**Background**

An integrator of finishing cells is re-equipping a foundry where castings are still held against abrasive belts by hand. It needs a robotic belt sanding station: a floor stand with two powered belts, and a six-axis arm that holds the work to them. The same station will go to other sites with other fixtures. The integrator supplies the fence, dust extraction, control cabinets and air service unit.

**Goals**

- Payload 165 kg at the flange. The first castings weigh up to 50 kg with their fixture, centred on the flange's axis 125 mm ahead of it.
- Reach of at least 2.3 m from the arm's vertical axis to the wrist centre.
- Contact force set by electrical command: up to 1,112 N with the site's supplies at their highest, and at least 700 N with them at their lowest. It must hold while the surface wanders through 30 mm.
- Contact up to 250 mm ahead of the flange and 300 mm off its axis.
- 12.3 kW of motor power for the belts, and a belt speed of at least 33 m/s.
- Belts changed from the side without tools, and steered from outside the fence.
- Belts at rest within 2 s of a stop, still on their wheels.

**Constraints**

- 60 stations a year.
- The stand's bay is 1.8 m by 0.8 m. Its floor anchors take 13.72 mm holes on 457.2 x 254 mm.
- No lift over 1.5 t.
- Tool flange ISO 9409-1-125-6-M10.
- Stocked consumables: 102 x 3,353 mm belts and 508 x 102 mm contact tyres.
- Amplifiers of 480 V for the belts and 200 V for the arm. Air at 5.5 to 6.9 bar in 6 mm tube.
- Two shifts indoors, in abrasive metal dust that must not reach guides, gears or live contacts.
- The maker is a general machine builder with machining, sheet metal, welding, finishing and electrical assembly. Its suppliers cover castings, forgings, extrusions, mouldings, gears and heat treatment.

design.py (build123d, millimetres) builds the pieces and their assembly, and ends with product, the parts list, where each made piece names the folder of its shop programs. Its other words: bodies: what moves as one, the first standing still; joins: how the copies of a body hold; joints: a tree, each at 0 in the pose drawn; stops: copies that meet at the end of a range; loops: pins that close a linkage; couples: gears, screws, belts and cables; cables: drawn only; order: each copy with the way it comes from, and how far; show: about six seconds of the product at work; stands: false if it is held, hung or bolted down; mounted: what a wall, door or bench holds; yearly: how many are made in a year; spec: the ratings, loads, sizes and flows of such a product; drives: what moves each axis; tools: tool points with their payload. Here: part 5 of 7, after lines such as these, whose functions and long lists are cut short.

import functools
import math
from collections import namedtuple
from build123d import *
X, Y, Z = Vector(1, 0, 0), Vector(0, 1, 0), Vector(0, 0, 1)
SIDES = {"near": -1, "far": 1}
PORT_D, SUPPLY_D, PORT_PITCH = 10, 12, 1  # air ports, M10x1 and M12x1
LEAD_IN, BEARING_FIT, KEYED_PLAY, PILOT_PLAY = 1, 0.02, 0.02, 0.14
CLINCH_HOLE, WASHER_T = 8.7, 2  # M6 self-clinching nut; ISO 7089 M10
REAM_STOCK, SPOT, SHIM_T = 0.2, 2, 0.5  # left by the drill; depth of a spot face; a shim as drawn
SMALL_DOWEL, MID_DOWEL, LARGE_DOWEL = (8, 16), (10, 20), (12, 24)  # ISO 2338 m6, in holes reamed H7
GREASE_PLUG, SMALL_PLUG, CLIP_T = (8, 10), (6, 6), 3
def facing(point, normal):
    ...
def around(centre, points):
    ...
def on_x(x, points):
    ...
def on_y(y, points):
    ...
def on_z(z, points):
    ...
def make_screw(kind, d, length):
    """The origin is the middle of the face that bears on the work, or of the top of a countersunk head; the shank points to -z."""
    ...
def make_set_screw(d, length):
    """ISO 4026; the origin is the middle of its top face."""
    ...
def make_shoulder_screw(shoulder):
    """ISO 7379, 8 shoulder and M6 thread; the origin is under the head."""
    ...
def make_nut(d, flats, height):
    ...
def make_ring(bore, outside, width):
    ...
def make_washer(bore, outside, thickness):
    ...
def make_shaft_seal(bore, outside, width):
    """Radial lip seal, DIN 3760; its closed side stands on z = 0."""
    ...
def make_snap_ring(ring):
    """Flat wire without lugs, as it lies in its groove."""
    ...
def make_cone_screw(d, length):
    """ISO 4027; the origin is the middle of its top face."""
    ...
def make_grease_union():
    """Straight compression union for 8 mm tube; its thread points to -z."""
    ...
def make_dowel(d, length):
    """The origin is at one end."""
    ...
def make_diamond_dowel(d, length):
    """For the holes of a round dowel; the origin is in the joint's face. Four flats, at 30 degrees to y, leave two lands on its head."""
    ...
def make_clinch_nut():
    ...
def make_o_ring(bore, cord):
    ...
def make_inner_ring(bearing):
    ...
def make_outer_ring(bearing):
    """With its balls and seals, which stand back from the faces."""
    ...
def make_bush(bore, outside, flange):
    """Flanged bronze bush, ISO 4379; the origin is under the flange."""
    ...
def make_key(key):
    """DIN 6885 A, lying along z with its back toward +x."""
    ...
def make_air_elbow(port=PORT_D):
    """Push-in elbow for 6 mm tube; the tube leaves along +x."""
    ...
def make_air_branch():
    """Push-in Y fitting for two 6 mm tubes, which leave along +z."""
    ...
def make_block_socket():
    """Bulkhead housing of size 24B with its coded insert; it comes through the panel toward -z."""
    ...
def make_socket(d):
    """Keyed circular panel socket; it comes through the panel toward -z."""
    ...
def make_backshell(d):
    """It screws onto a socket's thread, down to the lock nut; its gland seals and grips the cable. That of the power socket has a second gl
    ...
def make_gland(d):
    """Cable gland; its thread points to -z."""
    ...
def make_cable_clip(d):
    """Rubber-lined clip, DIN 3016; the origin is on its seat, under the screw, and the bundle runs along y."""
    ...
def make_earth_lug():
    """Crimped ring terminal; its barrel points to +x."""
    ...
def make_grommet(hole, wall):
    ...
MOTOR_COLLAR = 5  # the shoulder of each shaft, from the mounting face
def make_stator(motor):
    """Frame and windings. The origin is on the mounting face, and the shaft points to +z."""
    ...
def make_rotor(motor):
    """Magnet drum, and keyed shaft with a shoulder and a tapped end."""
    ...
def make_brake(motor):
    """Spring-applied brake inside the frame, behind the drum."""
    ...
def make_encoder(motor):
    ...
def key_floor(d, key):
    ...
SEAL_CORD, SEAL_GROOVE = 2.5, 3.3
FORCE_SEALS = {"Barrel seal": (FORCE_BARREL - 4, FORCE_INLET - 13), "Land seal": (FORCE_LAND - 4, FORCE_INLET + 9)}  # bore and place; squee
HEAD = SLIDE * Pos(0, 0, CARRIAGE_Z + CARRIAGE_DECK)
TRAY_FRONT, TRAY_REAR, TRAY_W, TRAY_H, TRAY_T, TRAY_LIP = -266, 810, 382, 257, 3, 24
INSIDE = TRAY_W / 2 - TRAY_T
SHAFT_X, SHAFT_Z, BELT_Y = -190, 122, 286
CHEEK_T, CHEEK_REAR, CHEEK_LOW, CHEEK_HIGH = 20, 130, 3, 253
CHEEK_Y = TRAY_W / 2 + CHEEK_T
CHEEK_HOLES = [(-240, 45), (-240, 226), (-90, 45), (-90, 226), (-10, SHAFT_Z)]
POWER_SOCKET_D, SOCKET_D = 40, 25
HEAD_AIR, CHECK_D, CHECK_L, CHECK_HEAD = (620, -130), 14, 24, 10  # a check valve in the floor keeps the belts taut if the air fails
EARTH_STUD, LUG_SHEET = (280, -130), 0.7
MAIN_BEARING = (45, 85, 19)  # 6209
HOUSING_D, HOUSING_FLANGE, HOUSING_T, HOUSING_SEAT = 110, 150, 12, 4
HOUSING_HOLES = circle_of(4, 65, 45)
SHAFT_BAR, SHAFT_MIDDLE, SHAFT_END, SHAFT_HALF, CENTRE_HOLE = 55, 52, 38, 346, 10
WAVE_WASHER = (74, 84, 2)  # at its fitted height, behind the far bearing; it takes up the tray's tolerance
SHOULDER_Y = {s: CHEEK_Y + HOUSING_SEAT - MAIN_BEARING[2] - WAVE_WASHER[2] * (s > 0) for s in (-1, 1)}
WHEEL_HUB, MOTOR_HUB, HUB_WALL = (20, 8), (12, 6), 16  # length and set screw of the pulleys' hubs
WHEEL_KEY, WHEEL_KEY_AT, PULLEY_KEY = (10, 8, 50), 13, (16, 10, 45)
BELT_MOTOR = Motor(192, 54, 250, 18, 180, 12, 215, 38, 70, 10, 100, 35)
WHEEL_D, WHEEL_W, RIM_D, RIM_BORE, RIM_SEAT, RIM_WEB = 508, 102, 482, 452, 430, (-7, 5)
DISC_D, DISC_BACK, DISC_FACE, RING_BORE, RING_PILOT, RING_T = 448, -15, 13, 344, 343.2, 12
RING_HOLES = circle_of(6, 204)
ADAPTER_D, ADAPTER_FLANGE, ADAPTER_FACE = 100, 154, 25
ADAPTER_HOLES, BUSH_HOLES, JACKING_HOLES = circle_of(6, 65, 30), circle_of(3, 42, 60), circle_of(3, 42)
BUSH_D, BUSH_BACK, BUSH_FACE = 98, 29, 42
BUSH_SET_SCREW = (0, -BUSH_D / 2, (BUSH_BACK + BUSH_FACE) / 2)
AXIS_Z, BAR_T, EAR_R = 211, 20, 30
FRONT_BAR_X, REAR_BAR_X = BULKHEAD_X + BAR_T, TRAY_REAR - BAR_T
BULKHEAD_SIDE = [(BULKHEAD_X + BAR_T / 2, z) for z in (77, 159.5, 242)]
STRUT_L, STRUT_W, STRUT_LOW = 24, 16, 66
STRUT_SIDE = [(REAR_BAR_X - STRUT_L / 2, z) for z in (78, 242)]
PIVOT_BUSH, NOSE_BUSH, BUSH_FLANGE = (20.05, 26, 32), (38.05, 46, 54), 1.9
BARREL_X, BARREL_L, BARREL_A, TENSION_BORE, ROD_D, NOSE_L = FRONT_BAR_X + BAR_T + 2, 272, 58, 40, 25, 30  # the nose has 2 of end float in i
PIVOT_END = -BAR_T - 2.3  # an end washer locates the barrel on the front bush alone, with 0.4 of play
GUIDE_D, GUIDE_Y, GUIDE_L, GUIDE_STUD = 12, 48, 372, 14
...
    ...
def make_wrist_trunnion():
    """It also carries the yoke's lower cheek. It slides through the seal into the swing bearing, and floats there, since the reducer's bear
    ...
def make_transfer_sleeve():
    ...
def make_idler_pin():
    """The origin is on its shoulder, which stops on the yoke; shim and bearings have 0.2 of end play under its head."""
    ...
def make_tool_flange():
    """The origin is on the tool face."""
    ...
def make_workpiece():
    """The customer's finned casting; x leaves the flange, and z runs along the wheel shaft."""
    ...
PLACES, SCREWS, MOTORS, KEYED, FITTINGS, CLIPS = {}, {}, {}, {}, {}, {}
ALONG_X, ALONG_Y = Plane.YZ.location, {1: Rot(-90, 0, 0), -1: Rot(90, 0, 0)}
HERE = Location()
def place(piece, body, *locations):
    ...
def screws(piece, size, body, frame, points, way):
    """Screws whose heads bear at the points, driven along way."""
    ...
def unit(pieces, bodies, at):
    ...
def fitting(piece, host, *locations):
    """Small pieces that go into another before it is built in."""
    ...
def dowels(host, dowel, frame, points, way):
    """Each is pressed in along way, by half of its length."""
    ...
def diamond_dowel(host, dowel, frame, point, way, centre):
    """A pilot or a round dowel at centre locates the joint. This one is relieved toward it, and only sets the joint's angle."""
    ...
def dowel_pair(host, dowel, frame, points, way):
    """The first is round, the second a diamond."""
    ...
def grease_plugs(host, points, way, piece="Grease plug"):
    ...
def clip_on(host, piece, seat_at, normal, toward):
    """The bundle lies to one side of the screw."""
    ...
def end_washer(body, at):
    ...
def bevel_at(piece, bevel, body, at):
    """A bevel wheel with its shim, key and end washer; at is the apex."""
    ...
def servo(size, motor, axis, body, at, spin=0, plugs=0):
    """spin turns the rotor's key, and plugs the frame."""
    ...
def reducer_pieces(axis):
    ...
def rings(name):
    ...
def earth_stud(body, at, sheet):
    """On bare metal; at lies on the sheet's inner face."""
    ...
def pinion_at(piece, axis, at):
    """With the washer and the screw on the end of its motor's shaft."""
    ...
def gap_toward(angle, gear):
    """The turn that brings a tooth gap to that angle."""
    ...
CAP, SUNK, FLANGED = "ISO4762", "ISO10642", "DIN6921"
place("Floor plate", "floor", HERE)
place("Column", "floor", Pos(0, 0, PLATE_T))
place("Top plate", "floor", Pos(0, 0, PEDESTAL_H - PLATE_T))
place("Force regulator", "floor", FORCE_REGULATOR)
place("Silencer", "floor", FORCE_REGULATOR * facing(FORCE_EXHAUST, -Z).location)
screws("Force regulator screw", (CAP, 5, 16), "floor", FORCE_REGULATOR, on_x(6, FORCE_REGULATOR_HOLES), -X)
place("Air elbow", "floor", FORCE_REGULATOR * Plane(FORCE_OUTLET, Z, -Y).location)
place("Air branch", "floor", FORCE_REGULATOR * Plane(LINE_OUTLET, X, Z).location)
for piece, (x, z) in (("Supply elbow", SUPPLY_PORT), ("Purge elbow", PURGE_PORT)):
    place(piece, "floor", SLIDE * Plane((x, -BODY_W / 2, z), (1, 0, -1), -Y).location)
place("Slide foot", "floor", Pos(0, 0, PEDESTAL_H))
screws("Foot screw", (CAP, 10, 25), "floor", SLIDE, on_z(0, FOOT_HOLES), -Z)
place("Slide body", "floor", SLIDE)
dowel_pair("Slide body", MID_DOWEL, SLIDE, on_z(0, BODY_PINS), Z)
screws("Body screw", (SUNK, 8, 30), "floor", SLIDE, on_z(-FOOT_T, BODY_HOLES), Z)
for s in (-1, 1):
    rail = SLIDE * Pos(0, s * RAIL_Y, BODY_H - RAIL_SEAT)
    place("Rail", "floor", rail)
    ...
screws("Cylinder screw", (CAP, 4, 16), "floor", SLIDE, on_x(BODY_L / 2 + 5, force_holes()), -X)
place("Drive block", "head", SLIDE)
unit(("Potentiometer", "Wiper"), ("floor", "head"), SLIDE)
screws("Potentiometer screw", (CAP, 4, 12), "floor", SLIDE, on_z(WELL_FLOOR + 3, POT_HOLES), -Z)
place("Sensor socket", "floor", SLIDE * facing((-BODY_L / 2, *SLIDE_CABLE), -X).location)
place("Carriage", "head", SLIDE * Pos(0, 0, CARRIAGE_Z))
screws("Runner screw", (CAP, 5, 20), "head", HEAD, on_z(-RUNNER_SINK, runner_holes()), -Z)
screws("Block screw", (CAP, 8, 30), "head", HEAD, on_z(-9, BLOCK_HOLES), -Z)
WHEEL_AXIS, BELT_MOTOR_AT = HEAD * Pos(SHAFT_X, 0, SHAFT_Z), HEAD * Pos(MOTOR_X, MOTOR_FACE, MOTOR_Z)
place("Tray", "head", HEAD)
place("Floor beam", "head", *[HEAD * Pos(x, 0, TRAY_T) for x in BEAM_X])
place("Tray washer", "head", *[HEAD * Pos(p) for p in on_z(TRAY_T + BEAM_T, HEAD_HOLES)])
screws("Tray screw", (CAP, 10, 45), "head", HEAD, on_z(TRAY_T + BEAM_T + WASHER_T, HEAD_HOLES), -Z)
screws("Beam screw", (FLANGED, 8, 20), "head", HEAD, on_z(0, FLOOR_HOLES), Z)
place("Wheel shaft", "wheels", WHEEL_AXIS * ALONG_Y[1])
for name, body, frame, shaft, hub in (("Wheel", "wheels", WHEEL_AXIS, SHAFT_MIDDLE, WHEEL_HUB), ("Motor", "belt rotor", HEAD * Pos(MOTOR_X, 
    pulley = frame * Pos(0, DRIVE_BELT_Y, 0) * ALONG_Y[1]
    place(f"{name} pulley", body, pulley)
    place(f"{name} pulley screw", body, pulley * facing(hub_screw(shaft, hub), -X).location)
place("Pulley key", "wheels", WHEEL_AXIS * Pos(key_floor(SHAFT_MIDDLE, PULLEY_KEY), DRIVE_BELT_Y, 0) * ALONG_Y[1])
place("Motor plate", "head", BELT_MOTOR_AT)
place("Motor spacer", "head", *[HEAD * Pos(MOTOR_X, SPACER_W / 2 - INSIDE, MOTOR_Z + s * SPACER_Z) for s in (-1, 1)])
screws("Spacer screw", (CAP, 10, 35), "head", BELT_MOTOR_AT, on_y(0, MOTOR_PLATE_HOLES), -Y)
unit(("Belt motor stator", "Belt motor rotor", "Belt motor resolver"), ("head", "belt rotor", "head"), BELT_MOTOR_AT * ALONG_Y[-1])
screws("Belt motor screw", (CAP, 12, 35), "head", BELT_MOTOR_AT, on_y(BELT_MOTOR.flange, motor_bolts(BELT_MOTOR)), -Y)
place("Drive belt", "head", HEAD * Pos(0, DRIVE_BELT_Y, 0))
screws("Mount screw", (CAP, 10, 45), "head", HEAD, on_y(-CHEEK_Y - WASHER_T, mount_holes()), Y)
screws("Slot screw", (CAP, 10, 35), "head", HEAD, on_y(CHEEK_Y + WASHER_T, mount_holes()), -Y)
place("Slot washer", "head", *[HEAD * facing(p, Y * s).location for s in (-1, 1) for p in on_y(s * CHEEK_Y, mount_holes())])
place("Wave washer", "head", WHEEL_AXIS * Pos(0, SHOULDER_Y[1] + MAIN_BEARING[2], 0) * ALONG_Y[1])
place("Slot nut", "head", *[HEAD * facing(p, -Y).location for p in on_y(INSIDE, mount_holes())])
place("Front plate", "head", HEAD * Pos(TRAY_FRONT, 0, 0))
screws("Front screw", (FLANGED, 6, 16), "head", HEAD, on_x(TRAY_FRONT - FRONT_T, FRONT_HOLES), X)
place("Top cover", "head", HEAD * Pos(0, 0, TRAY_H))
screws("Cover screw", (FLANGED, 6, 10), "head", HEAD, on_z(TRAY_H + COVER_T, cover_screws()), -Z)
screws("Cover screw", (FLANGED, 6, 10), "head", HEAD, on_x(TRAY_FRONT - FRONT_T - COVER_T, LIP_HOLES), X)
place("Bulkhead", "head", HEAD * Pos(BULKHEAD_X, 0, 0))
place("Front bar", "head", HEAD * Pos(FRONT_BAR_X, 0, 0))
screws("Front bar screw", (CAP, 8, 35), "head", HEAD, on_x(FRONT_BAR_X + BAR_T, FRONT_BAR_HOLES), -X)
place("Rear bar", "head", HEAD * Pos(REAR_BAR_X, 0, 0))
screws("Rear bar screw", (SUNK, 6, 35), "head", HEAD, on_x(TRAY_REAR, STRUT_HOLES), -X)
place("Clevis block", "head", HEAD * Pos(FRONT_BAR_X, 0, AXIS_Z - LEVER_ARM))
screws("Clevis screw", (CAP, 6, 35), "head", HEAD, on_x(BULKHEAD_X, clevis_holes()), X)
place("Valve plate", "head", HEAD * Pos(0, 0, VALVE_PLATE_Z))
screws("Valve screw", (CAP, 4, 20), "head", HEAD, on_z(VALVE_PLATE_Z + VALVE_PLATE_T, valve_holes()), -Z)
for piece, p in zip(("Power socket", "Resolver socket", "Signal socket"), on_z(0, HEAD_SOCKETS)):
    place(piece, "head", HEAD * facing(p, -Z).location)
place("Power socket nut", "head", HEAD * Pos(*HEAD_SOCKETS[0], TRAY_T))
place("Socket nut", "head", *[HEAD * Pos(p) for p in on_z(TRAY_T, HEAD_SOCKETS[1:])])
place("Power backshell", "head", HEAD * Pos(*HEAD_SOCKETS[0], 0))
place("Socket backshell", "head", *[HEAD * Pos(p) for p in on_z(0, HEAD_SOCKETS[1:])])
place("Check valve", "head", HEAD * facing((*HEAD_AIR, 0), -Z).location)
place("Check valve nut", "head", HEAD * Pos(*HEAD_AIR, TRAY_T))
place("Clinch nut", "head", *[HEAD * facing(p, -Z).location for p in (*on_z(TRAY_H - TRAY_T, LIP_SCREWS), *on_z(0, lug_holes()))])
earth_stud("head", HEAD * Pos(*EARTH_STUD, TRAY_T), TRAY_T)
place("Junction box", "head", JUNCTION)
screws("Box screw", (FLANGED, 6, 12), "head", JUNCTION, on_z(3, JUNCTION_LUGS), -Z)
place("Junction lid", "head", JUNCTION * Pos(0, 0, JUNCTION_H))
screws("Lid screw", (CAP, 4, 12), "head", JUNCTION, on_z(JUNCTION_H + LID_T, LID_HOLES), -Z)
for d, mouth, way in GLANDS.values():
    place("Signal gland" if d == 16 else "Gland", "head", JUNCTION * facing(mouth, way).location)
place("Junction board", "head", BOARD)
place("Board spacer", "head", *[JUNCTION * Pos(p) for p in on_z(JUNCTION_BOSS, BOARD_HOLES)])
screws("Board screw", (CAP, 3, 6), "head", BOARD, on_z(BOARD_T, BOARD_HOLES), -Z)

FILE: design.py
for side, s in SIDES.items():
    outward, upright = ALONG_Y[s], Rot(0 if s > 0 else 180, 0, 0)
    place("Bearing plate", "head", HEAD * Pos(0, s * (CHEEK_Y - CHEEK_T / 2), 0))
    screws("Plate screw", (CAP, 8, 22), "head", HEAD, on_y(s * INSIDE, CHEEK_HOLES), Y * s)
    housing = WHEEL_AXIS * Pos(0, s * CHEEK_Y, 0) * outward
    place("Bearing housing", "head", housing)
    screws("Housing screw", (CAP, 8, 30), "head", housing, on_z(HOUSING_T, HOUSING_HOLES), -Z)
    unit(rings("Main bearing"), ("wheels", "head"), WHEEL_AXIS * Pos(0, s * SHOULDER_Y[s], 0) * outward)
    wheel = WHEEL_AXIS * Pos(0, s * BELT_Y, 0) * outward
    unit(("Wheel disc", "Hub adapter", "Taper bush", "Tyre rim", "Tyre tread"), ["wheels"] * 5, wheel)
    place("Wheel ring", "wheels", wheel * Pos(0, 0, RIM_WEB[1]))
    place("Wheel key", "wheels", wheel * Pos(key_floor(SHAFT_END, WHEEL_KEY), 0, WHEEL_KEY_AT))
    screws("Adapter screw", (SUNK, 8, 30), "wheels", wheel, on_z(ADAPTER_FACE, ADAPTER_HOLES), -Z)
    screws("Bush screw", (CAP, 8, 30), "wheels", wheel, on_z(BUSH_FACE, BUSH_HOLES), -Z)
    place("Bush set screw", "wheels", wheel * facing(BUSH_SET_SCREW, -Y).location)
    screws("Tyre screw", (SUNK, 10, 30), "wheels", wheel, on_z(RIM_WEB[1] + RING_T, RING_HOLES), -Z)
    place("Sanding belt", "head", HEAD * Pos(0, s * BELT_Y, 0))
    place("Strut", "head", HEAD * Pos(REAR_BAR_X - STRUT_L / 2, s * (INSIDE - STRUT_W / 2), 0))
    screws("Side screw", (FLANGED, 6, 12), "head", HEAD, on_y(s * TRAY_W / 2, [*VALVE_PLATE_SIDE, *BULKHEAD_SIDE, *STRUT_SIDE]), Y * -s)
    place("Grommet", "head", *[HEAD * facing(p, Y * s).location for p in on_y(s * INSIDE, GROMMETS)])
    axis = HEAD * Pos(0, s * BELT_Y, AXIS_Z)
    place("Pivot bush", "head", axis * facing((FRONT_BAR_X + BAR_T, 0, 0), X).location)
    place("Nose bush", "head", axis * facing((REAR_BAR_X, 0, 0), -X).location)
    barrel, rolling, sliding = axis * Pos(BARREL_X, 0, 0) * upright, f"{side} cylinder", f"{side} fork"
    unit(("Tension barrel", "Tension piston"), (rolling, sliding), barrel)
    place("Guide seal", rolling, *[barrel * facing(mouth, way).location for mouth, way in GUIDE_MOUTHS])
    place("Break sensor", rolling, barrel * facing(BREAK_SENSOR, Y).location)
    end_washer(rolling, barrel * facing((PIVOT_END, 0, 0), -X).location)
    place("Tension sensor", "head", HEAD * Pos(TENSION_SENSOR_TIP, s * TENSION_SENSOR_Y, AXIS_Z) * ALONG_X)
    place("Sensor nut", "head", HEAD * Pos(TRAY_REAR, s * TENSION_SENSOR_Y, AXIS_Z) * ALONG_X)
    place("Cylinder elbow", rolling, *[barrel * Plane(port, X, -Y).location for port in BARREL_PORTS.values()])
    place("Tracking lever", rolling, axis * Pos(LEVER_X, 0, 0))
    screws("Lever screw", (CAP, 6, 25), rolling, axis, on_z(-BARREL_A / 2 - 14, around((LEVER_X, 0), LEVER_HOLES)), Z)
    place("Lever pin", rolling, axis * facing((LEVER_X + LEVER_GAP / 2 + LEVER_CHEEK, 0, -LEVER_ARM), X).location)
    actuator = HEAD * Pos(LEVER_X, s * TRACK_Y, AXIS_Z - LEVER_ARM)
    unit(("Tracking actuator", "Tracking ram"), (f"{side} actuator", f"{side} ram"), actuator * upright)
    place("Actuator pin", "head", actuator * facing((LEVER_GAP / 2, 0, 0), X).location)
    fork = axis * Pos(FORK_X, 0, 0) * upright
    place("Idler fork", sliding, fork)
    screws("Rod screw", (SUNK, 12, 40), sliding, fork, [(FORK_BASE, 0, 0)], -X)
    place("Guide rod", sliding, fork * facing((0, GUIDE_Y, 0), X).location)
    idler = axis * Pos(IDLER_X, 0, 0) * outward
    place("Idler axle", sliding, idler)
    screws("Axle screw", (CAP, 6, 30), sliding, idler, [(IDLER_BEARING[0] / 2 - 7, 0, z) for x, z in AXLE_HOLES], -X)
    place("Idler", f"{side} idler", idler)
    for half in (idler, idler * Rot(180, 0, 0)):
        unit(rings("Idler bearing"), (sliding, f"{side} idler"), half * Pos(0, 0, IDLER_SEAT))
        place("Idler spacer", sliding, half * Pos(0, 0, IDLER_HUB))
    valve = HEAD * Pos(VALVE_X, s * VALVE_Y, VALVE_PLATE_Z)
    place("Lever valve", "head", valve)
    place("Valve lever", f"{side} lever", valve * Pos(0, 0, VALVE_PIVOT))
    regulator = HEAD * Pos(REAR_BAR_X, s * REGULATOR_Y, REGULATOR_Z)
    place("Regulator", "head", regulator)
    place("Regulator nut", "head", regulator * facing((BAR_T, 0, 0), X).location)
    place("Regulator spindle", f"{side} knob", regulator * ALONG_X)
    place("Regulator knob", f"{side} knob", regulator * facing((38, 0, 0), X).location)
    place("Air branch" if s < 0 else "Air elbow", "head", regulator * Plane(REGULATOR_INLET, -Y, -Z).location)
    place("Gauge", "head", regulator * Pos(GAUGE_X - REAR_BAR_X, 0, 21))

BASE = Pos(*ARM_AT, 0) * Rot(0, 0, BASE_TURN)
TURRET = BASE * Rot(0, 0, POSE["J1"])
LOWER = TURRET * Pos(SHOULDER_X, 0, SHOULDER_Z) * Rot(0, POSE["J2"], 0)
ELBOW = LOWER * Pos(0, 0, LOWER_ARM) * Rot(0, POSE["J3"], 0)
TUBE = ELBOW * Pos(0, 0, FOREARM_Z)
WRIST = TUBE * Pos(FOREARM, 0, 0) * Rot(POSE["J4"], 0, 0)
YOKE = WRIST * Rot(0, POSE["J5"], 0)
TOOL = YOKE * Pos(FLANGE_X, 0, 0) * Rot(POSE["J6"], 0, 0)


def reducer_at(axis, reducer, link, bodies, case, carrier, length, spin=HERE):
    """A reducer with its dowels and plugs, and the screws that hold its case to a link."""
    shell, output, _ = reducer_pieces(axis)
    for piece, body, at in zip(reducer_pieces(axis), bodies, (case, carrier, case * spin)):
        place(piece, body, at)
    head, way = (reducer.flange[1] + J5_HEAD_SINK, Z) if reducer is J5_REDUCER else (reducer.flange[2], -Z)
    screws(f"{axis} case screw", (CAP, reducer.bolt, length), bodies[0], case, on_z(head, reducer.bolts), way)
    diamond_dowel(link, reducer.dowel, case, *on_z(0, reducer.case_pins), way, (0, 0, 0))
    diamond_dowel(output, reducer.dowel, carrier, *on_z(reducer.carrier[2], reducer.carrier_pins), -Z, Z * reducer.carrier[2])
    for mouth, inward in case_ports(reducer):
        grease_plugs(shell, [mouth], inward, "Grease plug" if reducer.ports[0] == GREASE_PLUG else "Small grease plug")


place("Base", "floor", BASE)
grease_plugs("Base", [J1_OUTLET], -Y)
fitting("Drain union", "Base", BASE * facing((*J1_DRAIN, BASE_WEB), -Z).location, BASE * facing(Vector(J1_OUTLET) - Y * OUTLET_WALL, -Y).location)
clip_on("Base", "Trunk clip", BASE_CLIP, -Z, -Y)
place("Cable pipe", "floor", BASE * Pos(0, 0, BASE_WEB))
place("Pipe liner", "floor", BASE * facing((0, 0, BASE_WEB), -Z).location, BASE * Pos(0, 0, PIPE_TOP))
PLUGS = BASE * Pos(BOX_END, 0, 0)
place("Plug plate", "floor", PLUGS)
for piece, (y, z) in ARM_SOCKETS.items():
    socket = PLUGS * Plane((-PLUG_PLATE_T, y, z), Y, -X).location
    place(piece, "floor", socket)
    screws("Socket screw", (CAP, 4, 10), "floor", socket, on_z(4, BLOCK_SOCKET_HOLES), -Z)
earth_stud("floor", PLUGS * Plane((0, *ARM_EARTH), -Z, X).location, PLUG_PLATE_T)
place("Earth lock washer", "floor", *[PLUGS * facing(p, -X).location for p in on_x(-PLUG_PLATE_T, PLUG_PLATE_HOLES)])  # they bite through the coat, and earth the base
screws("Plug plate screw", (CAP, 6, 16), "floor", PLUGS, on_x(-PLUG_PLATE_T - LUG_SHEET, PLUG_PLATE_HOLES), X)
place("Battery box", "floor", PLUGS * Plane((-PLUG_PLATE_T, *BATTERY_AT), Y, -X).location)
screws("Battery screw", (CAP, 4, 10), "floor", PLUGS, on_x(-PLUG_PLATE_T - 4, BATTERY_HOLES), X)
place("Turret", "turret", TURRET)
grease_plugs("Turret", on_z(DECK_TOP, GREASE_PORTS), -Z)
grease_plugs("Turret", on_y(J2_MOTOR_Y - STOCK, [J2_INLET]), Y)
clip_on("Turret", "Trunk clip", CHEEK_CLIP, -Y, X)
clip_on("Turret", "Branch clip", SHELF_CLIP, Z, Y)
DOWN = Pos(0, 0, J1_SEAT) * Rot(180, 0, 0)
reducer_at("J1", J1_REDUCER, "Turret", ("turret", "floor", "J1 gear"), TURRET * DOWN, BASE * DOWN, 55, gap_toward(J1_PINION_AT, J1_GEAR).inverse())
screws("J1 carrier screw", (CAP, 16, 55), "floor", BASE, on_z(BASE_WEB + SPOT, J1_REDUCER.outs), Z)
place("Pipe seal", "turret", TURRET * Pos(0, 0, GEAR_ROOM))
place("J1 gear", "J1 gear", TURRET * Pos(0, 0, J1_GEAR_Z) * gap_toward(J1_PINION_AT, J1_GEAR))
J1_MOTOR = TURRET * Pos(*J1_MOTOR_AT, J1_MOTOR_Z) * Rot(0, 0, J1_PINION_AT + 180) * Rot(180, 0, 0)
servo("Mid", MID_MOTOR, "J1", "turret", J1_MOTOR)
pinion_at("J1 pinion", "J1", TURRET * Pos(*J1_MOTOR_AT, J1_PINION_Z) * Rot(0, 0, J1_PINION_AT + 180))

J2_CASE = TURRET * Pos(SHOULDER_X, J2_SEAT, SHOULDER_Z) * ALONG_Y[1]
reducer_at("J2", J2_REDUCER, "Turret", ("turret", "lower arm", "J2 rotor"), J2_CASE, LOWER * Pos(0, J2_SEAT, 0) * ALONG_Y[1], 50)
J2_MOTOR = TURRET * Pos(SHOULDER_X, J2_MOTOR_Y, SHOULDER_Z) * ALONG_Y[1]
servo("Big", BIG_MOTOR, "J2", "turret", J2_MOTOR, plugs=180)
place("Lower arm", "lower arm", LOWER)
clip_on("Lower arm", "Branch clip", ARM_CLIP, -X, Y)
place("Harness grommet", "lower arm", LOWER * Pos(CABLE_HOLE) * ALONG_X)
for axis, hub, cover, length in (("J2", LOWER_HUB, "Shoulder cover", 50), ("J3", UPPER_HUB, "Elbow cover", 40)):
    centre = LOWER * Pos(0, 0, hub.z) * ALONG_Y[1]
    screws(f"{axis} carrier screw", (CAP, hub.reducer.out, length), "lower arm", centre, on_z(hub.web - SPOT, hub.reducer.outs), -Z)
    grease_plugs("Lower arm", on_y(hub.web, around((0, hub.z), HUB_PORTS)), -Y)
    place(cover, "lower arm", centre * Pos(0, 0, hub.seat))
    screws("Hub cover screw", (CAP, 6, 12), "lower arm", centre, on_z(hub.seat + HUB_COVER_T, cover_holes(hub)), -Z)
place("Cover grommet", "lower arm", LOWER * Pos(0, LOWER_HUB.seat, 0) * ALONG_Y[1])
BALANCER = TURRET * Pos(TRUNNION_X, BALANCER_Y, SHOULDER_Z)
unit(("Balancer can", "Balancer rod"), ("balancer", "balancer rod"), BALANCER)
for body, frame, centre, face, s in (("turret", TURRET, TRUNNION, CHEEK_FACES[-1], -1), ("turret", TURRET, TRUNNION, CHEEK_FACES[1], 1), ("lower arm", LOWER, (-CRANK, 0), BALANCER_Y + LUG_GAP / 2 + LUG_T, 1)):
    pin = frame * Plane((centre[0], face - s * SPOT, centre[1]), X * -s, Y * s).location
    place("Balancer pin", body, pin)
    screws("Pin screw", (CAP, 8, 22), body, pin, on_z(PIN_FLANGE_T, PIN_HOLES), -Z)

place("Elbow housing", "elbow", ELBOW)
grease_plugs("Elbow housing", on_y(J3_MOTOR_Y, [J3_INLET]), Y)
grease_plugs("Elbow housing", on_z(GEAR_CASE_TOP, [GEAR_CASE_PLUG]), -Z)
grease_plugs("Elbow housing", on_z(GEAR_CASE_LOW, [GEAR_CASE_DRAIN]), Z)
clip_on("Elbow housing", "Branch clip", ELBOW_CLIP, -X, Y)
reducer_at("J3", J3_REDUCER, "Elbow housing", ("elbow", "lower arm", "J3 rotor"), ELBOW * Pos(0, J3_SEAT, 0) * ALONG_Y[1], LOWER * Pos(0, J3_SEAT, LOWER_ARM) * ALONG_Y[1], 45)
servo("Mid", MID_MOTOR, "J3", "elbow", ELBOW * Pos(0, J3_MOTOR_Y, 0) * ALONG_Y[1], plugs=180)
place("Wrist motor plate", "elbow", ELBOW * Pos(PLATE_X, 0, 0))
dowel_pair("Elbow housing", SMALL_DOWEL, ELBOW, on_x(GEAR_CASE_X, GEAR_CASE_PINS), X)
screws("Gear case screw", (SUNK, 8, 35), "elbow", ELBOW, on_x(PLATE_X, GEAR_CASE_HOLES), X)
for axis, (y, z) in WRIST_MOTORS.items():
    toward = math.degrees(math.atan2(FOREARM_Z - z, -y))  # from the pinion to the forearm's axis
    servo({"J4": "J4", "J6": "Small"}.get(axis, "Mid"), wrist_motor(axis), axis, "elbow", ELBOW * Pos(PLATE_X, y, z) * ALONG_X, toward, 180 if axis == "J6" else -90)
    pinion = ELBOW * Pos(GEAR_X[axis], y, z) * ALONG_X * Rot(0, 0, toward)
    pinion_at("J6 pinion" if axis == "J6" else "Shaft pinion", axis, pinion if axis == "J5" else pinion * Pos(0, 0, SHAFT_PINION.width) * Rot(180, 0, 0))
    if axis != "J6":
        place("Pinion spacer", f"{axis} rotor", pinion * Pos(0, 0, PLATE_X + MOTOR_COLLAR - GEAR_X[axis]))
    shaft, line = SHAFTS[axis], TUBE * ALONG_X * KEYED.setdefault(axis, gap_toward(toward + 180, J6_GEAR if axis == "J6" else SHAFT_GEAR))
    place(f"{axis} gear", f"{axis} shaft", line * Pos(0, 0, GEAR_X[axis]))
    place(f"{axis} shaft", f"{axis} shaft", line * Pos(0, 0, shaft.start))
    place("Gear key", f"{axis} shaft", *[line * Pos(key_floor(shaft.d, GEAR_KEY), 0, x) for x in shaft.keys])
unit(rings("Shaft bearing"), ("J4 shaft", "elbow"), TUBE * Pos(FOREARM_X - FOREARM_PILOT - SHAFT_BEARING[2], 0, 0) * ALONG_X)
for size, axis in (("Outer", "J4"), ("Inner", "J5")):
    start, end = SHAFTS[axis].start, SHAFTS[axis].end
    place(f"{size} needle cup", f"{axis} shaft", *[TUBE * Pos(x, 0, 0) * ALONG_X for x in (start, end - NEEDLE_L)])
    place(f"{size} cup seal", f"{axis} shaft", *[TUBE * facing((x, 0, 0), way).location for x, way in ((start + CUP_SEAT, -X), (end - CUP_SEAT, X))])
place("Outer thrust washer", "J5 shaft", TUBE * Pos(GEAR_X["J5"] + SHAFT_GEAR.width + BOSSES["J5 gear"].length, 0, 0) * ALONG_X)
place("Inner thrust washer", "J6 shaft", *[TUBE * Pos(GEAR_X["J6"] + x, 0, 0) * ALONG_X for x in (-THRUST_WASHERS["Inner thrust washer"][2], J6_GEAR.width)])
place("Thrust race", "elbow", TUBE * Pos(GEAR_CASE_X - RACE_SEAT, 0, 0) * ALONG_X)
FOREARM_AT = TUBE * Pos(FOREARM_X, 0, 0) * ALONG_X
place("Forearm", "elbow", FOREARM_AT)
place("Forearm seal", "elbow", FOREARM_AT * facing((0, 0, J4_SEAL[2] + LEAD_IN - FOREARM_PILOT), -Z).location)
diamond_dowel("Elbow housing", MID_DOWEL, FOREARM_AT, (*FOREARM_PIN, 0), -Z, (0, 0, 0))
screws("Forearm screw", (CAP, 10, 35), "elbow", FOREARM_AT, on_z(FOREARM_FLANGE, FOREARM_HOLES), -Z)

reducer_at("J4", J4_REDUCER, "Forearm", ("elbow", "wrist", "J4 shaft"), TUBE * Pos(FOREARM_END, 0, 0) * ALONG_X, WRIST * Pos(FOREARM_END - FOREARM, 0, 0) * ALONG_X, 90, KEYED["J4"])
place("Wrist housing", "wrist", WRIST)
for mouth in WRIST_PORTS:
    grease_plugs("Wrist housing", [mouth], -Vector(mouth).normalized())

screws("J4 carrier screw", (CAP, 8, 45), "wrist", WRIST, on_x(NECK_X + NECK_WALL, J4_REDUCER.outs), -X)
grease_plugs("Wrist housing", [NECK_PORT], Y, "Small grease plug")
place("Neck seal", "wrist", WRIST * Pos(NECK_X - 5 + LEAD_IN, 0, 0) * ALONG_X)
APEX = {"wrist": WRIST * ALONG_X * Rot(180, 0, 0), **{f"{axis} shaft": TUBE * Pos(FOREARM, 0, 0) * ALONG_X * KEYED[axis] * Rot(180, 0, 0) for axis in ("J5", "J6")}}
for piece, body, z in (("J5 bevel pinion", "J5 shaft", 0), ("J6 bevel pinion", "J6 shaft", 0), ("Neck sleeve", "wrist", 0), ("Pinion shim", "wrist", NECK_SLEEVE[1]),
                       ("Inner pinion shim", "J6 shaft", INNER_SEAT - SHIM_T), ("Shank spacer", "J6 shaft", SHANK_SPACER[0]),
                       *[(piece, body, z) for (piece, (ring, z)), body in zip(SNAP_RINGS.items(), ("wrist", "J5 shaft", "J5 shaft", "J6 shaft"))]):
    place(piece, body, APEX[body] * Pos(0, 0, z))
unit(rings("Neck bearing"), ("J5 shaft", "wrist"), APEX["wrist"] * Pos(0, 0, PINION_SEAT))
unit(rings("Pinion bearing"), ("J6 shaft", "J5 shaft"), APEX["wrist"] * Pos(0, 0, INNER_SEAT))
SLEEVE_SCREW_TOP = NECK_SLEEVE_D / 2 - VEE_DEPTH + VEE_DRAW + SLEEVE_SCREW[0] / 8 + SLEEVE_SCREW[1]
place("Sleeve screw", "wrist", *[WRIST * facing((-VEE_AT - VEE_DRAW, s * SLEEVE_SCREW_TOP, 0), Y * s).location for s in (-1, 1)])
place("End cap", "wrist", WRIST * Pos(WRIST_FRONT - LEAD_IN, 0, 0) * ALONG_X)
place("Wrist yoke", "yoke", YOKE)
grease_plugs("Wrist yoke", on_y(-CASE_FLOOR, YOKE_PORTS), Y)
for mouth in SWING_PORTS:
    grease_plugs("Wrist yoke", [mouth], Z * -math.copysign(1, mouth[2]))
J5_CASE, J5_CARRIER = (frame * Pos(0, J5_SEAT, 0) * ALONG_Y[-1] for frame in (YOKE, WRIST))
reducer_at("J5", J5_REDUCER, "Wrist yoke", ("yoke", "wrist", "J5 input"), J5_CASE, J5_CARRIER, 30)
screws("J5 carrier screw", (CAP, 8, 70), "wrist", J5_CARRIER, on_z(J5_REDUCER.carrier[1], J5_REDUCER.outs), Z)
bevel_at("J5 bevel wheel", LARGE_BEVEL, "J5 input", YOKE * ALONG_Y[1])
WRIST_CAP = YOKE * Pos(0, J5_SEAT - J5_REDUCER.flange[1], 0) * ALONG_Y[1] * Rot(0, 0, -2 * CAP_TURN)
place("Wrist cap", "yoke", WRIST_CAP)
screws("Wrist cap screw", (CAP, 5, 25), "yoke", WRIST_CAP, on_z(CAP_GRIP, CAP_HOLES), -Z)
grease_plugs("Wrist cap", [(0, 0, CAP_H)], -Z)
unit(rings("Swing bearing"), ("yoke", "wrist"), WRIST * Pos(0, -SWING_SEAT, 0) * ALONG_Y[1])
place("Swing seal", "wrist", WRIST * Pos(0, -DRUM_LOW, 0) * ALONG_Y[1])
for piece, sleeve, bevel, body in (("Wrist trunnion", TRUNNION_SLEEVE, "J6 bevel wheel", "J6 cross shaft"), ("Transfer sleeve", TRANSFER_SLEEVE, "Swing bevel pinion", "J6 transfer")):
    seated, outward = YOKE * Pos(sleeve.x, -SLEEVE_SEAT, 0) * ALONG_Y[1], YOKE * Pos(sleeve.x, 0, 0) * ALONG_Y[-1]
    place(piece, "yoke", seated)
    screws("Trunnion screw", (SUNK, 5, 16), "yoke", seated, on_z(-SLEEVE_T, sleeve.holes), Z)
    for y in (SLEEVE_NOSE, SLEEVE_SEAT):
        unit(rings("Transfer bearing"), (body, "yoke"), outward * Pos(0, 0, y))
    place("Wrist shaft", body, outward * Pos(0, 0, TRANSFER_START))
    bevel_at(bevel, SMALL_BEVEL, body, outward)
    place("Gear key", body, outward * Pos(key_floor(WRIST_FIT.shaft, GEAR_KEY), 0, TRANSFER_KEYS[1]))
    place("Transfer gear", body, outward * Pos(0, 0, SPUR_END) * Rot(180, 0, 0))
    end_washer(body, outward * Pos(0, 0, SPUR_END))
SPUR = YOKE * Pos(TRANSFER_X / 2, -SPUR_Y, 0) * ALONG_Y[-1]
unit(("Idler pin", "Idler shim"), ("yoke", "yoke"), SPUR * Pos(0, 0, -SHIM_T))
place("Transfer idler", "J6 idler", SPUR)
place("Spur spacer", "yoke", SPUR * Pos(0, 0, SPUR_BEARING[2]))
for z in (0, TRANSFER_GEAR.width - SPUR_BEARING[2]):
    unit(rings("Spur bearing"), ("yoke", "J6 idler"), SPUR * Pos(0, 0, z))
CASE_COVER = YOKE * Pos(0, -CASE_RIM, 0) * ALONG_Y[-1]
place("Transfer cover", "yoke", CASE_COVER)
grease_plugs("Transfer cover", on_z(CASE_COVER_T, CASE_PORTS), -Z)
screws("Transfer cover screw", (CAP, 5, 16), "yoke", CASE_COVER, on_z(CASE_COVER_T, CASE_COVER_HOLES), -Z)
reducer_at("J6", J6_REDUCER, "Wrist yoke", ("yoke", "flange", "J6 input"), YOKE * Pos(NOSE_X, 0, 0) * ALONG_X, TOOL * Pos(NOSE_X - FLANGE_X, 0, 0) * ALONG_X, 25)
bevel_at("Swing bevel wheel", SMALL_BEVEL, "J6 input", YOKE * Pos(TRANSFER_X, 0, 0) * ALONG_X)
FLANGE = TOOL * ALONG_X
place("Tool flange", "flange", FLANGE)
dowels("Tool flange", MID_DOWEL, FLANGE, on_z(0, [TOOL_PIN]), -Z)
screws("J6 carrier screw", (CAP, 8, 25), "flange", FLANGE, on_z(-TOOL_SINK, J6_REDUCER.outs), -Z)
place("Workpiece", "flange", TOOL)
screws("Work screw", (CAP, 10, 50), "flange", FLANGE, on_z(WORK_WALL, TOOL_HOLES), -Z)


def placed(piece, shape=None):
    shape = shape or make_screw(*SCREWS[piece])
    return [at * shape for body, at in PLACES[piece]]


if __name__ == "__main__":
    assembly = Compound(children=[
        *placed("Floor plate", make_floor_plate()),  # Floor plate
        *placed("Column", make_column()),  # Column
        *placed("Top plate", make_top_plate()),  # Top plate
        *placed("Force regulator", make_force_regulator()),  # Force regulator
        *placed("Silencer", make_silencer()),  # Silencer
        *placed("Force regulator screw"),  # Force regulator screw
        *placed("Air elbow", make_air_elbow()),  # Air elbow
        *placed("Air branch", make_air_branch()),  # Air branch
        *placed("Supply elbow", make_air_elbow(SUPPLY_D)),  # Supply elbow
        *placed("Purge elbow", make_air_elbow()),  # Purge elbow
        *placed("Slide foot", make_slide_foot()),  # Slide foot
        *placed("Foot screw"),  # Foot screw
        *placed("Slide body", make_slide_body()),  # Slide body
        *placed("Body screw"),  # Body screw
        *placed("Rail", make_rail()),  # Rail
        *placed("Runner", make_runner()),  # Runner
        *placed("Rail screw"),  # Rail screw
        *placed("Force cylinder", make_force_cylinder()),  # Force cylinder
        *placed("Force piston", make_force_piston()),  # Force piston
        *placed("Coupling shell", make_coupling_shell()),  # Coupling shell
        *placed("Coupling nut", make_coupling_nut()),  # Coupling nut
        *placed("Barrel seal", make_o_ring(FORCE_SEALS["Barrel seal"][0], SEAL_CORD)),  # Barrel seal
        *placed("Land seal", make_o_ring(FORCE_SEALS["Land seal"][0], SEAL_CORD)),  # Land seal
        *placed("Bumper", make_bumper()),  # Bumper
        *placed("Cylinder screw"),  # Cylinder screw
        *placed("Drive block", make_drive_block()),  # Drive block
        *placed("Potentiometer", make_potentiometer()),  # Potentiometer
        *placed("Wiper", make_wiper()),  # Wiper
        *placed("Potentiometer screw"),  # Potentiometer screw
        *placed("Sensor socket", make_sensor_socket()),  # Sensor socket
        *placed("Carriage", make_carriage()),  # Carriage
        *placed("Runner screw"),  # Runner screw
        *placed("Block screw"),  # Block screw
        *placed("Tray", make_tray()),  # Tray
        *placed("Tray screw"),  # Tray screw
        *placed("Floor beam", make_floor_beam()),  # Floor beam
        *placed("Tray washer", make_washer(10.5, 20, WASHER_T)),  # Tray washer
        *placed("Beam screw"),  # Beam screw
        *placed("Wheel shaft", make_wheel_shaft()),  # Wheel shaft
        *placed("Wheel pulley", make_wheel_pulley()),  # Wheel pulley
        *placed("Wheel pulley screw", make_set_screw(WHEEL_HUB[1], HUB_WALL)),  # Wheel pulley screw
        *placed("Motor pulley", make_motor_pulley()),  # Motor pulley
        *placed("Motor pulley screw", make_set_screw(MOTOR_HUB[1], HUB_WALL)),  # Motor pulley screw
        *placed("Pulley key", make_key(PULLEY_KEY)),  # Pulley key
        *placed("Motor plate", make_motor_plate()),  # Motor plate
        *placed("Motor spacer", make_motor_spacer()),  # Motor spacer
        *placed("Spacer screw"),  # Spacer screw
        *placed("Belt motor stator", make_stator(BELT_MOTOR)),  # Belt motor stator
        *placed("Belt motor rotor", make_rotor(BELT_MOTOR)),  # Belt motor rotor
        *placed("Belt motor resolver", make_encoder(BELT_MOTOR)),  # Belt motor resolver
        *placed("Belt motor screw"),  # Belt motor screw
        *placed("Drive belt", make_drive_belt()),  # Drive belt
        *placed("Mount screw"),  # Mount screw
        *placed("Slot screw"),  # Slot screw
        *placed("Slot washer", make_washer(10.5, 20, WASHER_T)),  # Slot washer
        *placed("Wave washer", make_washer(*WAVE_WASHER)),  # Wave washer
        *placed("Slot nut", make_nut(10, 16, 8.4)),  # Slot nut
        *placed("Front plate", make_front_plate()),  # Front plate
        *placed("Front screw"),  # Front screw
        *placed("Top cover", make_top_cover()),  # Top cover
        *placed("Cover screw"),  # Cover screw
        *placed("Bulkhead", make_bulkhead()),  # Bulkhead
        *placed("Front bar", make_front_bar()),  # Front bar
        *placed("Front bar screw"),  # Front bar screw
        *placed("Rear bar", make_rear_bar()),  # Rear bar
        *placed("Rear bar screw"),  # Rear bar screw
        *placed("Clevis block", make_clevis_block()),  # Clevis block
        *placed("Clevis screw"),  # Clevis screw
        *placed("Valve plate", make_valve_plate()),  # Valve plate
        *placed("Valve screw"),  # Valve screw
        *placed("Power socket", make_socket(POWER_SOCKET_D)),  # Power socket
        *placed("Resolver socket", make_socket(SOCKET_D)),  # Resolver socket
        *placed("Signal socket", make_socket(SOCKET_D)),  # Signal socket
        *placed("Power socket nut", make_nut(POWER_SOCKET_D, 46, 6)),  # Power socket nut
        *placed("Socket nut", make_nut(SOCKET_D, 32, 5)),  # Socket nut
        *placed("Power backshell", make_backshell(POWER_SOCKET_D)),  # Power backshell
        *placed("Socket backshell", make_backshell(SOCKET_D)),  # Socket backshell
        *placed("Check valve", make_check_valve()),  # Check valve
        *placed("Check valve nut", make_nut(CHECK_D, 17, 4)),  # Check valve nut
        *placed("Grommet", make_grommet(GROMMET_D, TRAY_T)),  # Grommet
        *placed("Clinch nut", make_clinch_nut()),  # Clinch nut
        *placed("Earth lock washer", make_washer(6.4, 11, LUG_SHEET)),  # Earth lock washer
        *placed("Earth lug", make_earth_lug()),  # Earth lug
        *placed("Earth screw"),  # Earth screw
        *placed("Junction box", make_junction_box()),  # Junction box
        *placed("Box screw"),  # Box screw
        *placed("Junction lid", make_junction_lid()),  # Junction lid
        *placed("Lid screw"),  # Lid screw
        *placed("Signal gland", make_gland(16)),  # Signal gland
        *placed("Gland", make_gland(12)),  # Gland
        *placed("Junction board", make_board()),  # Junction board
        *placed("Board spacer", make_board_spacer()),  # Board spacer
        *placed("Board screw"),  # Board screw
        *placed("Bearing plate", make_bearing_plate()),  # Bearing plate
        *placed("Plate screw"),  # Plate screw
        *placed("Bearing housing", make_bearing_housing()),  # Bearing housing
        *placed("Housing screw"),  # Housing screw
        *placed("Main bearing inner ring", make_inner_ring(MAIN_BEARING)),  # Main bearing inner ring
        *placed("Main bearing outer ring", make_outer_ring(MAIN_BEARING)),  # Main bearing outer ring
        *placed("Wheel disc", make_wheel_disc()),  # Wheel disc
        *placed("Hub adapter", make_hub_adapter()),  # Hub adapter
        *placed("Taper bush", make_taper_bush()),  # Taper bush
        *placed("Tyre rim", make_tyre_rim()),  # Tyre rim
        *placed("Tyre tread", make_tyre_tread()),  # Tyre tread
        *placed("Wheel ring", make_wheel_ring()),  # Wheel ring
        *placed("Wheel key", make_key(WHEEL_KEY)),  # Wheel key
        *placed("Adapter screw"),  # Adapter screw
        *placed("Bush screw"),  # Bush screw
        *placed("Bush set screw", make_set_screw(6, (BUSH_D - SHAFT_END) / 2)),  # Bush set screw
        *placed("Tyre screw"),  # Tyre screw
        *placed("Sanding belt", make_sanding_belt()),  # Sanding belt
        *placed("Strut", make_strut()),  # Strut
        *placed("Side screw"),  # Side screw
        *placed("Pivot bush", make_bush(*PIVOT_BUSH)),  # Pivot bush
        *placed("Nose bush", make_bush(*NOSE_BUSH)),  # Nose bush
        *placed("Tension barrel", make_tension_barrel()),  # Tension barrel
        *placed("Tension piston", make_tension_piston()),  # Tension piston
        *placed("Guide seal", make_guide_seal()),  # Guide seal
        *placed("Break sensor", make_break_sensor()),  # Break sensor
        *placed("Tension sensor", make_tension_sensor()),  # Tension sensor
        *placed("Sensor nut", make_nut(8, 13, 4)),  # Sensor nut
        *placed("Cylinder elbow", make_air_elbow()),  # Cylinder elbow
        *placed("Tracking lever", make_tracking_lever()),  # Tracking lever
        *placed("Lever screw"),  # Lever screw
        *placed("Lever pin", make_shoulder_screw(LEVER_GAP + LEVER_CHEEK)),  # Lever pin

        *placed("Tracking actuator", make_actuator()),  # Tracking actuator
        *placed("Tracking ram", make_actuator_rod()),  # Tracking ram
        *placed("Actuator pin", make_shoulder_screw(LEVER_GAP)),  # Actuator pin
        *placed("Idler fork", make_idler_fork()),  # Idler fork
        *placed("Rod screw"),  # Rod screw
        *placed("Guide rod", make_guide_rod()),  # Guide rod
        *placed("Idler axle", make_idler_axle()),  # Idler axle
        *placed("Axle screw"),  # Axle screw
        *placed("Idler", make_idler()),  # Idler
        *placed("Idler bearing inner ring", make_inner_ring(IDLER_BEARING)),  # Idler bearing inner ring
        *placed("Idler bearing outer ring", make_outer_ring(IDLER_BEARING)),  # Idler bearing outer ring
        *placed("Idler spacer", make_idler_spacer()),  # Idler spacer
        *placed("Lever valve", make_lever_valve()),  # Lever valve
        *placed("Valve lever", make_valve_lever()),  # Valve lever
        *placed("Regulator", make_regulator()),  # Regulator
        *placed("Regulator nut", make_nut(16, 22, 6)),  # Regulator nut
        *placed("Regulator spindle", make_regulator_spindle()),  # Regulator spindle
        *placed("Regulator knob", make_regulator_knob()),  # Regulator knob
        *placed("Gauge", make_gauge()),  # Gauge
        *placed("Base", make_base()),  # Base
        *placed("Grease plug", make_set_screw(*GREASE_PLUG)),  # Grease plug
        *placed("Small grease plug", make_set_screw(*SMALL_PLUG)),  # Small grease plug
        *placed("Drain union", make_grease_union()),  # Drain union
        *placed("Small dowel", make_dowel(*SMALL_DOWEL)),  # Small dowel
        *placed("Mid dowel", make_dowel(*MID_DOWEL)),  # Mid dowel
        *placed("Small diamond dowel", make_diamond_dowel(*SMALL_DOWEL)),  # Small diamond dowel
        *placed("Mid diamond dowel", make_diamond_dowel(*MID_DOWEL)),  # Mid diamond dowel
        *placed("Large diamond dowel", make_diamond_dowel(*LARGE_DOWEL)),  # Large diamond dowel
        *placed("Trunk clip", make_cable_clip(TRUNK_D)),  # Trunk clip
        *placed("Branch clip", make_cable_clip(BRANCH_D)),  # Branch clip
        *placed("Clip screw"),  # Clip screw
        *placed("Cable pipe", make_cable_pipe()),  # Cable pipe
        *placed("Pipe liner", make_pipe_liner()),  # Pipe liner
        *placed("Plug plate", make_plug_plate()),  # Plug plate
        *placed("Plug plate screw"),  # Plug plate screw
        *placed("Motor socket", make_block_socket()),  # Motor socket
        *placed("Wrist socket", make_block_socket()),  # Wrist socket
        *placed("Socket screw"),  # Socket screw
        *placed("Encoder socket", make_block_socket()),  # Encoder socket
        *placed("Battery box", make_battery_box()),  # Battery box
        *placed("Battery screw"),  # Battery screw
        *placed("J1 reducer case", make_reducer_case(J1_REDUCER)),  # J1 reducer case
        *placed("J1 reducer carrier", make_reducer_carrier(J1_REDUCER)),  # J1 reducer carrier
        *placed("J1 reducer input", make_reducer_input(J1_REDUCER)),  # J1 reducer input
        *placed("J1 case screw"),  # J1 case screw
        *placed("J1 carrier screw"),  # J1 carrier screw
        *placed("Turret", make_turret()),  # Turret
        *placed("Pipe seal", make_ring(*SEAL)),  # Pipe seal
        *placed("J1 gear", make_j1_gear()),  # J1 gear
        *placed("Mid motor stator", make_stator(MID_MOTOR)),  # Mid motor stator
        *placed("Mid motor brake", make_brake(MID_MOTOR)),  # Mid motor brake
        *placed("Mid motor encoder", make_encoder(MID_MOTOR)),  # Mid motor encoder
        *placed("Mid motor rotor", make_rotor(MID_MOTOR)),  # Mid motor rotor
        *placed("J4 motor stator", make_stator(MID_MOTOR)),  # J4 motor stator
        *placed("J4 motor brake", make_brake(MID_MOTOR)),  # J4 motor brake
        *placed("J4 motor encoder", make_encoder(MID_MOTOR)),  # J4 motor encoder
        *placed("J4 motor rotor", make_rotor(MID_MOTOR)),  # J4 motor rotor
        *placed("J1 motor screw"),  # J1 motor screw
        *placed("J1 pinion", make_j1_pinion()),  # J1 pinion
        *placed("Pinion screw"),  # Pinion screw
        *placed("Pinion washer", make_end_washer(*PINION_WASHERS[MID_MOTOR.shaft])),  # Pinion washer
        *placed("Pinion spacer", make_pinion_spacer()),  # Pinion spacer
        *placed("Small pinion washer", make_end_washer(*PINION_WASHERS[SMALL_MOTOR.shaft])),  # Small pinion washer
        *placed("Small pinion screw"),  # Small pinion screw
        *placed("J2 reducer case", make_reducer_case(J2_REDUCER)),  # J2 reducer case
        *placed("J2 reducer carrier", make_reducer_carrier(J2_REDUCER)),  # J2 reducer carrier
        *placed("J2 reducer input", make_reducer_input(J2_REDUCER)),  # J2 reducer input
        *placed("J2 case screw"),  # J2 case screw
        *placed("Big motor stator", make_stator(BIG_MOTOR)),  # Big motor stator
        *placed("Big motor brake", make_brake(BIG_MOTOR)),  # Big motor brake
        *placed("Big motor encoder", make_encoder(BIG_MOTOR)),  # Big motor encoder
        *placed("Big motor rotor", make_rotor(BIG_MOTOR)),  # Big motor rotor
        *placed("J2 motor screw"),  # J2 motor screw
        *placed("Lower arm", make_lower_arm()),  # Lower arm
        *placed("Harness grommet", make_harness_grommet()),  # Harness grommet
        *placed("J2 carrier screw"),  # J2 carrier screw
        *placed("Shoulder cover", make_shoulder_cover()),  # Shoulder cover
        *placed("Cover grommet", make_grommet(COVER_HOLE_D, HUB_COVER_T)),  # Cover grommet
        *placed("Hub cover screw"),  # Hub cover screw
        *placed("J3 carrier screw"),  # J3 carrier screw
        *placed("Elbow cover", make_elbow_cover()),  # Elbow cover
        *placed("Balancer can", make_balancer()),  # Balancer can
        *placed("Balancer rod", make_balancer_rod()),  # Balancer rod
        *placed("Balancer pin", make_balancer_pin()),  # Balancer pin
        *placed("Pin screw"),  # Pin screw
        *placed("J3 reducer case", make_reducer_case(J3_REDUCER)),  # J3 reducer case
        *placed("J3 reducer carrier", make_reducer_carrier(J3_REDUCER)),  # J3 reducer carrier
        *placed("J3 reducer input", make_reducer_input(J3_REDUCER)),  # J3 reducer input
        *placed("J3 case screw"),  # J3 case screw
        *placed("J3 motor screw"),  # J3 motor screw
        *placed("Elbow housing", make_elbow_housing()),  # Elbow housing
        *placed("Wrist motor plate", make_wrist_motor_plate()),  # Wrist motor plate
        *placed("Gear case screw"),  # Gear case screw
        *placed("J4 motor screw"),  # J4 motor screw
        *placed("Shaft pinion", make_shaft_pinion()),  # Shaft pinion
        *placed("J4 gear", make_j4_gear()),  # J4 gear
        *placed("J4 shaft", make_j4_shaft()),  # J4 shaft
        *placed("Gear key", make_key(GEAR_KEY)),  # Gear key
        *placed("J5 motor screw"),  # J5 motor screw
        *placed("J5 gear", make_j5_gear()),  # J5 gear
        *placed("J5 shaft", make_j5_shaft()),  # J5 shaft
        *placed("Small motor stator", make_stator(SMALL_MOTOR)),  # Small motor stator
        *placed("Small motor brake", make_brake(SMALL_MOTOR)),  # Small motor brake
        *placed("Small motor encoder", make_encoder(SMALL_MOTOR)),  # Small motor encoder
        *placed("Small motor rotor", make_rotor(SMALL_MOTOR)),  # Small motor rotor
        *placed("J6 motor screw"),  # J6 motor screw
        *placed("J6 pinion", make_j6_pinion()),  # J6 pinion
        *placed("J6 gear", make_j6_gear()),  # J6 gear
        *placed("J6 shaft", make_j6_shaft()),  # J6 shaft
        *placed("Shaft bearing inner ring", make_inner_ring(SHAFT_BEARING)),  # Shaft bearing inner ring
        *placed("Shaft bearing outer ring", make_outer_ring(SHAFT_BEARING)),  # Shaft bearing outer ring
        *placed("Outer needle cup", make_ring(SHAFTS["J5"].d + 0.04, SHAFTS["J4"].bore + NEEDLE_FIT, NEEDLE_L)),  # Outer needle cup
        *placed("Inner needle cup", make_ring(SHAFTS["J6"].d + 0.04, SHAFTS["J5"].bore + NEEDLE_FIT, NEEDLE_L)),  # Inner needle cup
        *placed("Outer cup seal", make_shaft_seal(*CUP_SEALS["Outer cup seal"])),  # Outer cup seal
        *placed("Inner cup seal", make_shaft_seal(*CUP_SEALS["Inner cup seal"])),  # Inner cup seal
        *placed("Forearm seal", make_shaft_seal(*J4_SEAL)),  # Forearm seal
        *placed("Outer thrust washer", make_washer(*THRUST_WASHERS["Outer thrust washer"])),  # Outer thrust washer
        *placed("Inner thrust washer", make_washer(*THRUST_WASHERS["Inner thrust washer"])),  # Inner thrust washer
        *placed("Thrust race", make_washer(*THRUST_RACE)),  # Thrust race
        *placed("Forearm", make_forearm()),  # Forearm
        *placed("Forearm screw"),  # Forearm screw
        *placed("J4 reducer case", make_reducer_case(J4_REDUCER)),  # J4 reducer case
        *placed("J4 reducer carrier", make_reducer_carrier(J4_REDUCER)),  # J4 reducer carrier
        *placed("J4 reducer input", make_reducer_input(J4_REDUCER)),  # J4 reducer input
        *placed("J4 case screw"),  # J4 case screw
        *placed("Wrist housing", make_wrist_housing()),  # Wrist housing
        *placed("J4 carrier screw"),  # J4 carrier screw
        *placed("End cap", make_end_cap()),  # End cap
        *placed("J5 bevel pinion", make_j5_bevel_pinion()),  # J5 bevel pinion
        *placed("Pinion shim", make_washer(*SHIMS["Pinion shim"])),  # Pinion shim
        *placed("J5 bevel wheel", make_bevel_wheel(LARGE_BEVEL)),  # J5 bevel wheel
        *placed("Wheel shim", make_washer(*SHIMS["Wheel shim"])),  # Wheel shim
        *placed("J6 bevel pinion", make_j6_bevel_pinion()),  # J6 bevel pinion
        *placed("Inner pinion shim", make_washer(*SHIMS["Inner pinion shim"])),  # Inner pinion shim
        *placed("Pinion bearing inner ring", make_inner_ring(INNER_BEARING)),  # Pinion bearing inner ring
        *placed("Pinion bearing outer ring", make_outer_ring(INNER_BEARING)),  # Pinion bearing outer ring
        *placed("Neck bearing inner ring", make_inner_ring(NECK_BEARING)),  # Neck bearing inner ring
        *placed("Neck bearing outer ring", make_outer_ring(NECK_BEARING)),  # Neck bearing outer ring
        *placed("Neck sleeve", make_neck_sleeve()),  # Neck sleeve
        *placed("Sleeve screw", make_cone_screw(*SLEEVE_SCREW)),  # Sleeve screw
        *placed("Shank spacer", make_shank_spacer()),  # Shank spacer
        *placed("Neck bore ring", make_snap_ring(SNAP_RINGS["Neck bore ring"][0])),  # Neck bore ring
        *placed("Neck shaft ring", make_snap_ring(SNAP_RINGS["Neck shaft ring"][0])),  # Neck shaft ring
        *placed("Pinion bore ring", make_snap_ring(SNAP_RINGS["Pinion bore ring"][0])),  # Pinion bore ring
        *placed("Shank ring", make_snap_ring(SNAP_RINGS["Shank ring"][0])),  # Shank ring
        *placed("Neck seal", make_shaft_seal(*NECK_SEAL)),  # Neck seal
        *placed("Swing seal", make_shaft_seal(*SWING_SEAL)),  # Swing seal
        *placed("J6 bevel wheel", make_bevel_wheel(SMALL_BEVEL)),  # J6 bevel wheel
        *placed("Swing bearing inner ring", make_inner_ring(SWING_BEARING)),  # Swing bearing inner ring
        *placed("Swing bearing outer ring", make_outer_ring(SWING_BEARING)),  # Swing bearing outer ring
        *placed("Wrist yoke", make_wrist_yoke()),  # Wrist yoke
        *placed("J5 reducer case", make_reducer_case(J5_REDUCER)),  # J5 reducer case
        *placed("J5 reducer carrier", make_reducer_carrier(J5_REDUCER)),  # J5 reducer carrier
        *placed("J5 reducer input", make_reducer_input(J5_REDUCER)),  # J5 reducer input
        *placed("J5 case screw"),  # J5 case screw
        *placed("J5 carrier screw"),  # J5 carrier screw
        *placed("Wrist cap", make_wrist_cap()),  # Wrist cap
        *placed("Wrist cap screw"),  # Wrist cap screw
        *placed("Wrist trunnion", make_wrist_trunnion()),  # Wrist trunnion
        *placed("Transfer sleeve", make_transfer_sleeve()),  # Transfer sleeve
        *placed("Trunnion screw"),  # Trunnion screw
        *placed("Transfer bearing inner ring", make_inner_ring(TRANSFER_BEARING)),  # Transfer bearing inner ring
        *placed("Transfer bearing outer ring", make_outer_ring(TRANSFER_BEARING)),  # Transfer bearing outer ring
        *placed("Wrist shaft", make_wrist_shaft()),  # Wrist shaft
        *placed("Transfer gear", make_transfer_gear()),  # Transfer gear
        *placed("End washer", make_end_washer(*END_WASHER)),  # End washer
        *placed("End screw"),  # End screw
        *placed("Transfer idler", make_transfer_idler()),  # Transfer idler
        *placed("Idler pin", make_idler_pin()),  # Idler pin
        *placed("Idler shim", make_washer(*SHIMS["Idler shim"])),  # Idler shim
        *placed("Spur spacer", make_washer(*SHIMS["Spur spacer"])),  # Spur spacer
        *placed("Spur bearing inner ring", make_inner_ring(SPUR_BEARING)),  # Spur bearing inner ring
        *placed("Spur bearing outer ring", make_outer_ring(SPUR_BEARING)),  # Spur bearing outer ring
        *placed("Transfer cover", make_transfer_cover()),  # Transfer cover
        *placed("Transfer cover screw"),  # Transfer cover screw
        *placed("Swing bevel pinion", make_bevel_wheel(SMALL_BEVEL)),  # Swing bevel pinion
        *placed("Swing bevel wheel", make_bevel_wheel(SMALL_BEVEL)),  # Swing bevel wheel
        *placed("J6 reducer case", make_reducer_case(J6_REDUCER)),  # J6 reducer case
        *placed("J6 reducer carrier", make_reducer_carrier(J6_REDUCER)),  # J6 reducer carrier
        *placed("J6 reducer input", make_reducer_input(J6_REDUCER)),  # J6 reducer input
        *placed("J6 case screw"),  # J6 case screw
        *placed("Tool flange", make_tool_flange()),  # Tool flange
        *placed("J6 carrier screw"),  # J6 carrier screw
        *placed("Workpiece", make_workpiece()),  # Workpiece
        *placed("Work screw"),  # Work screw
    ])


# ================================================================ the product
ALU, STEEL, SHEET, C45, CRMO, GEAR_STEEL, IRON = "aluminium 6061-T6", "mild steel S235", "steel DC01", "steel C45", "alloy steel 42CrMo4", "case-hardening steel 16MnCr5", "ductile iron"
SHAFT_STEEL, GREY_IRON = "hardened shaft steel", "cast iron"
GREEN, YELLOW, SILVER, BLACK = "#16301f paint", "#ffd400 paint", "#dfe2e5 paint", "#18181a paint"
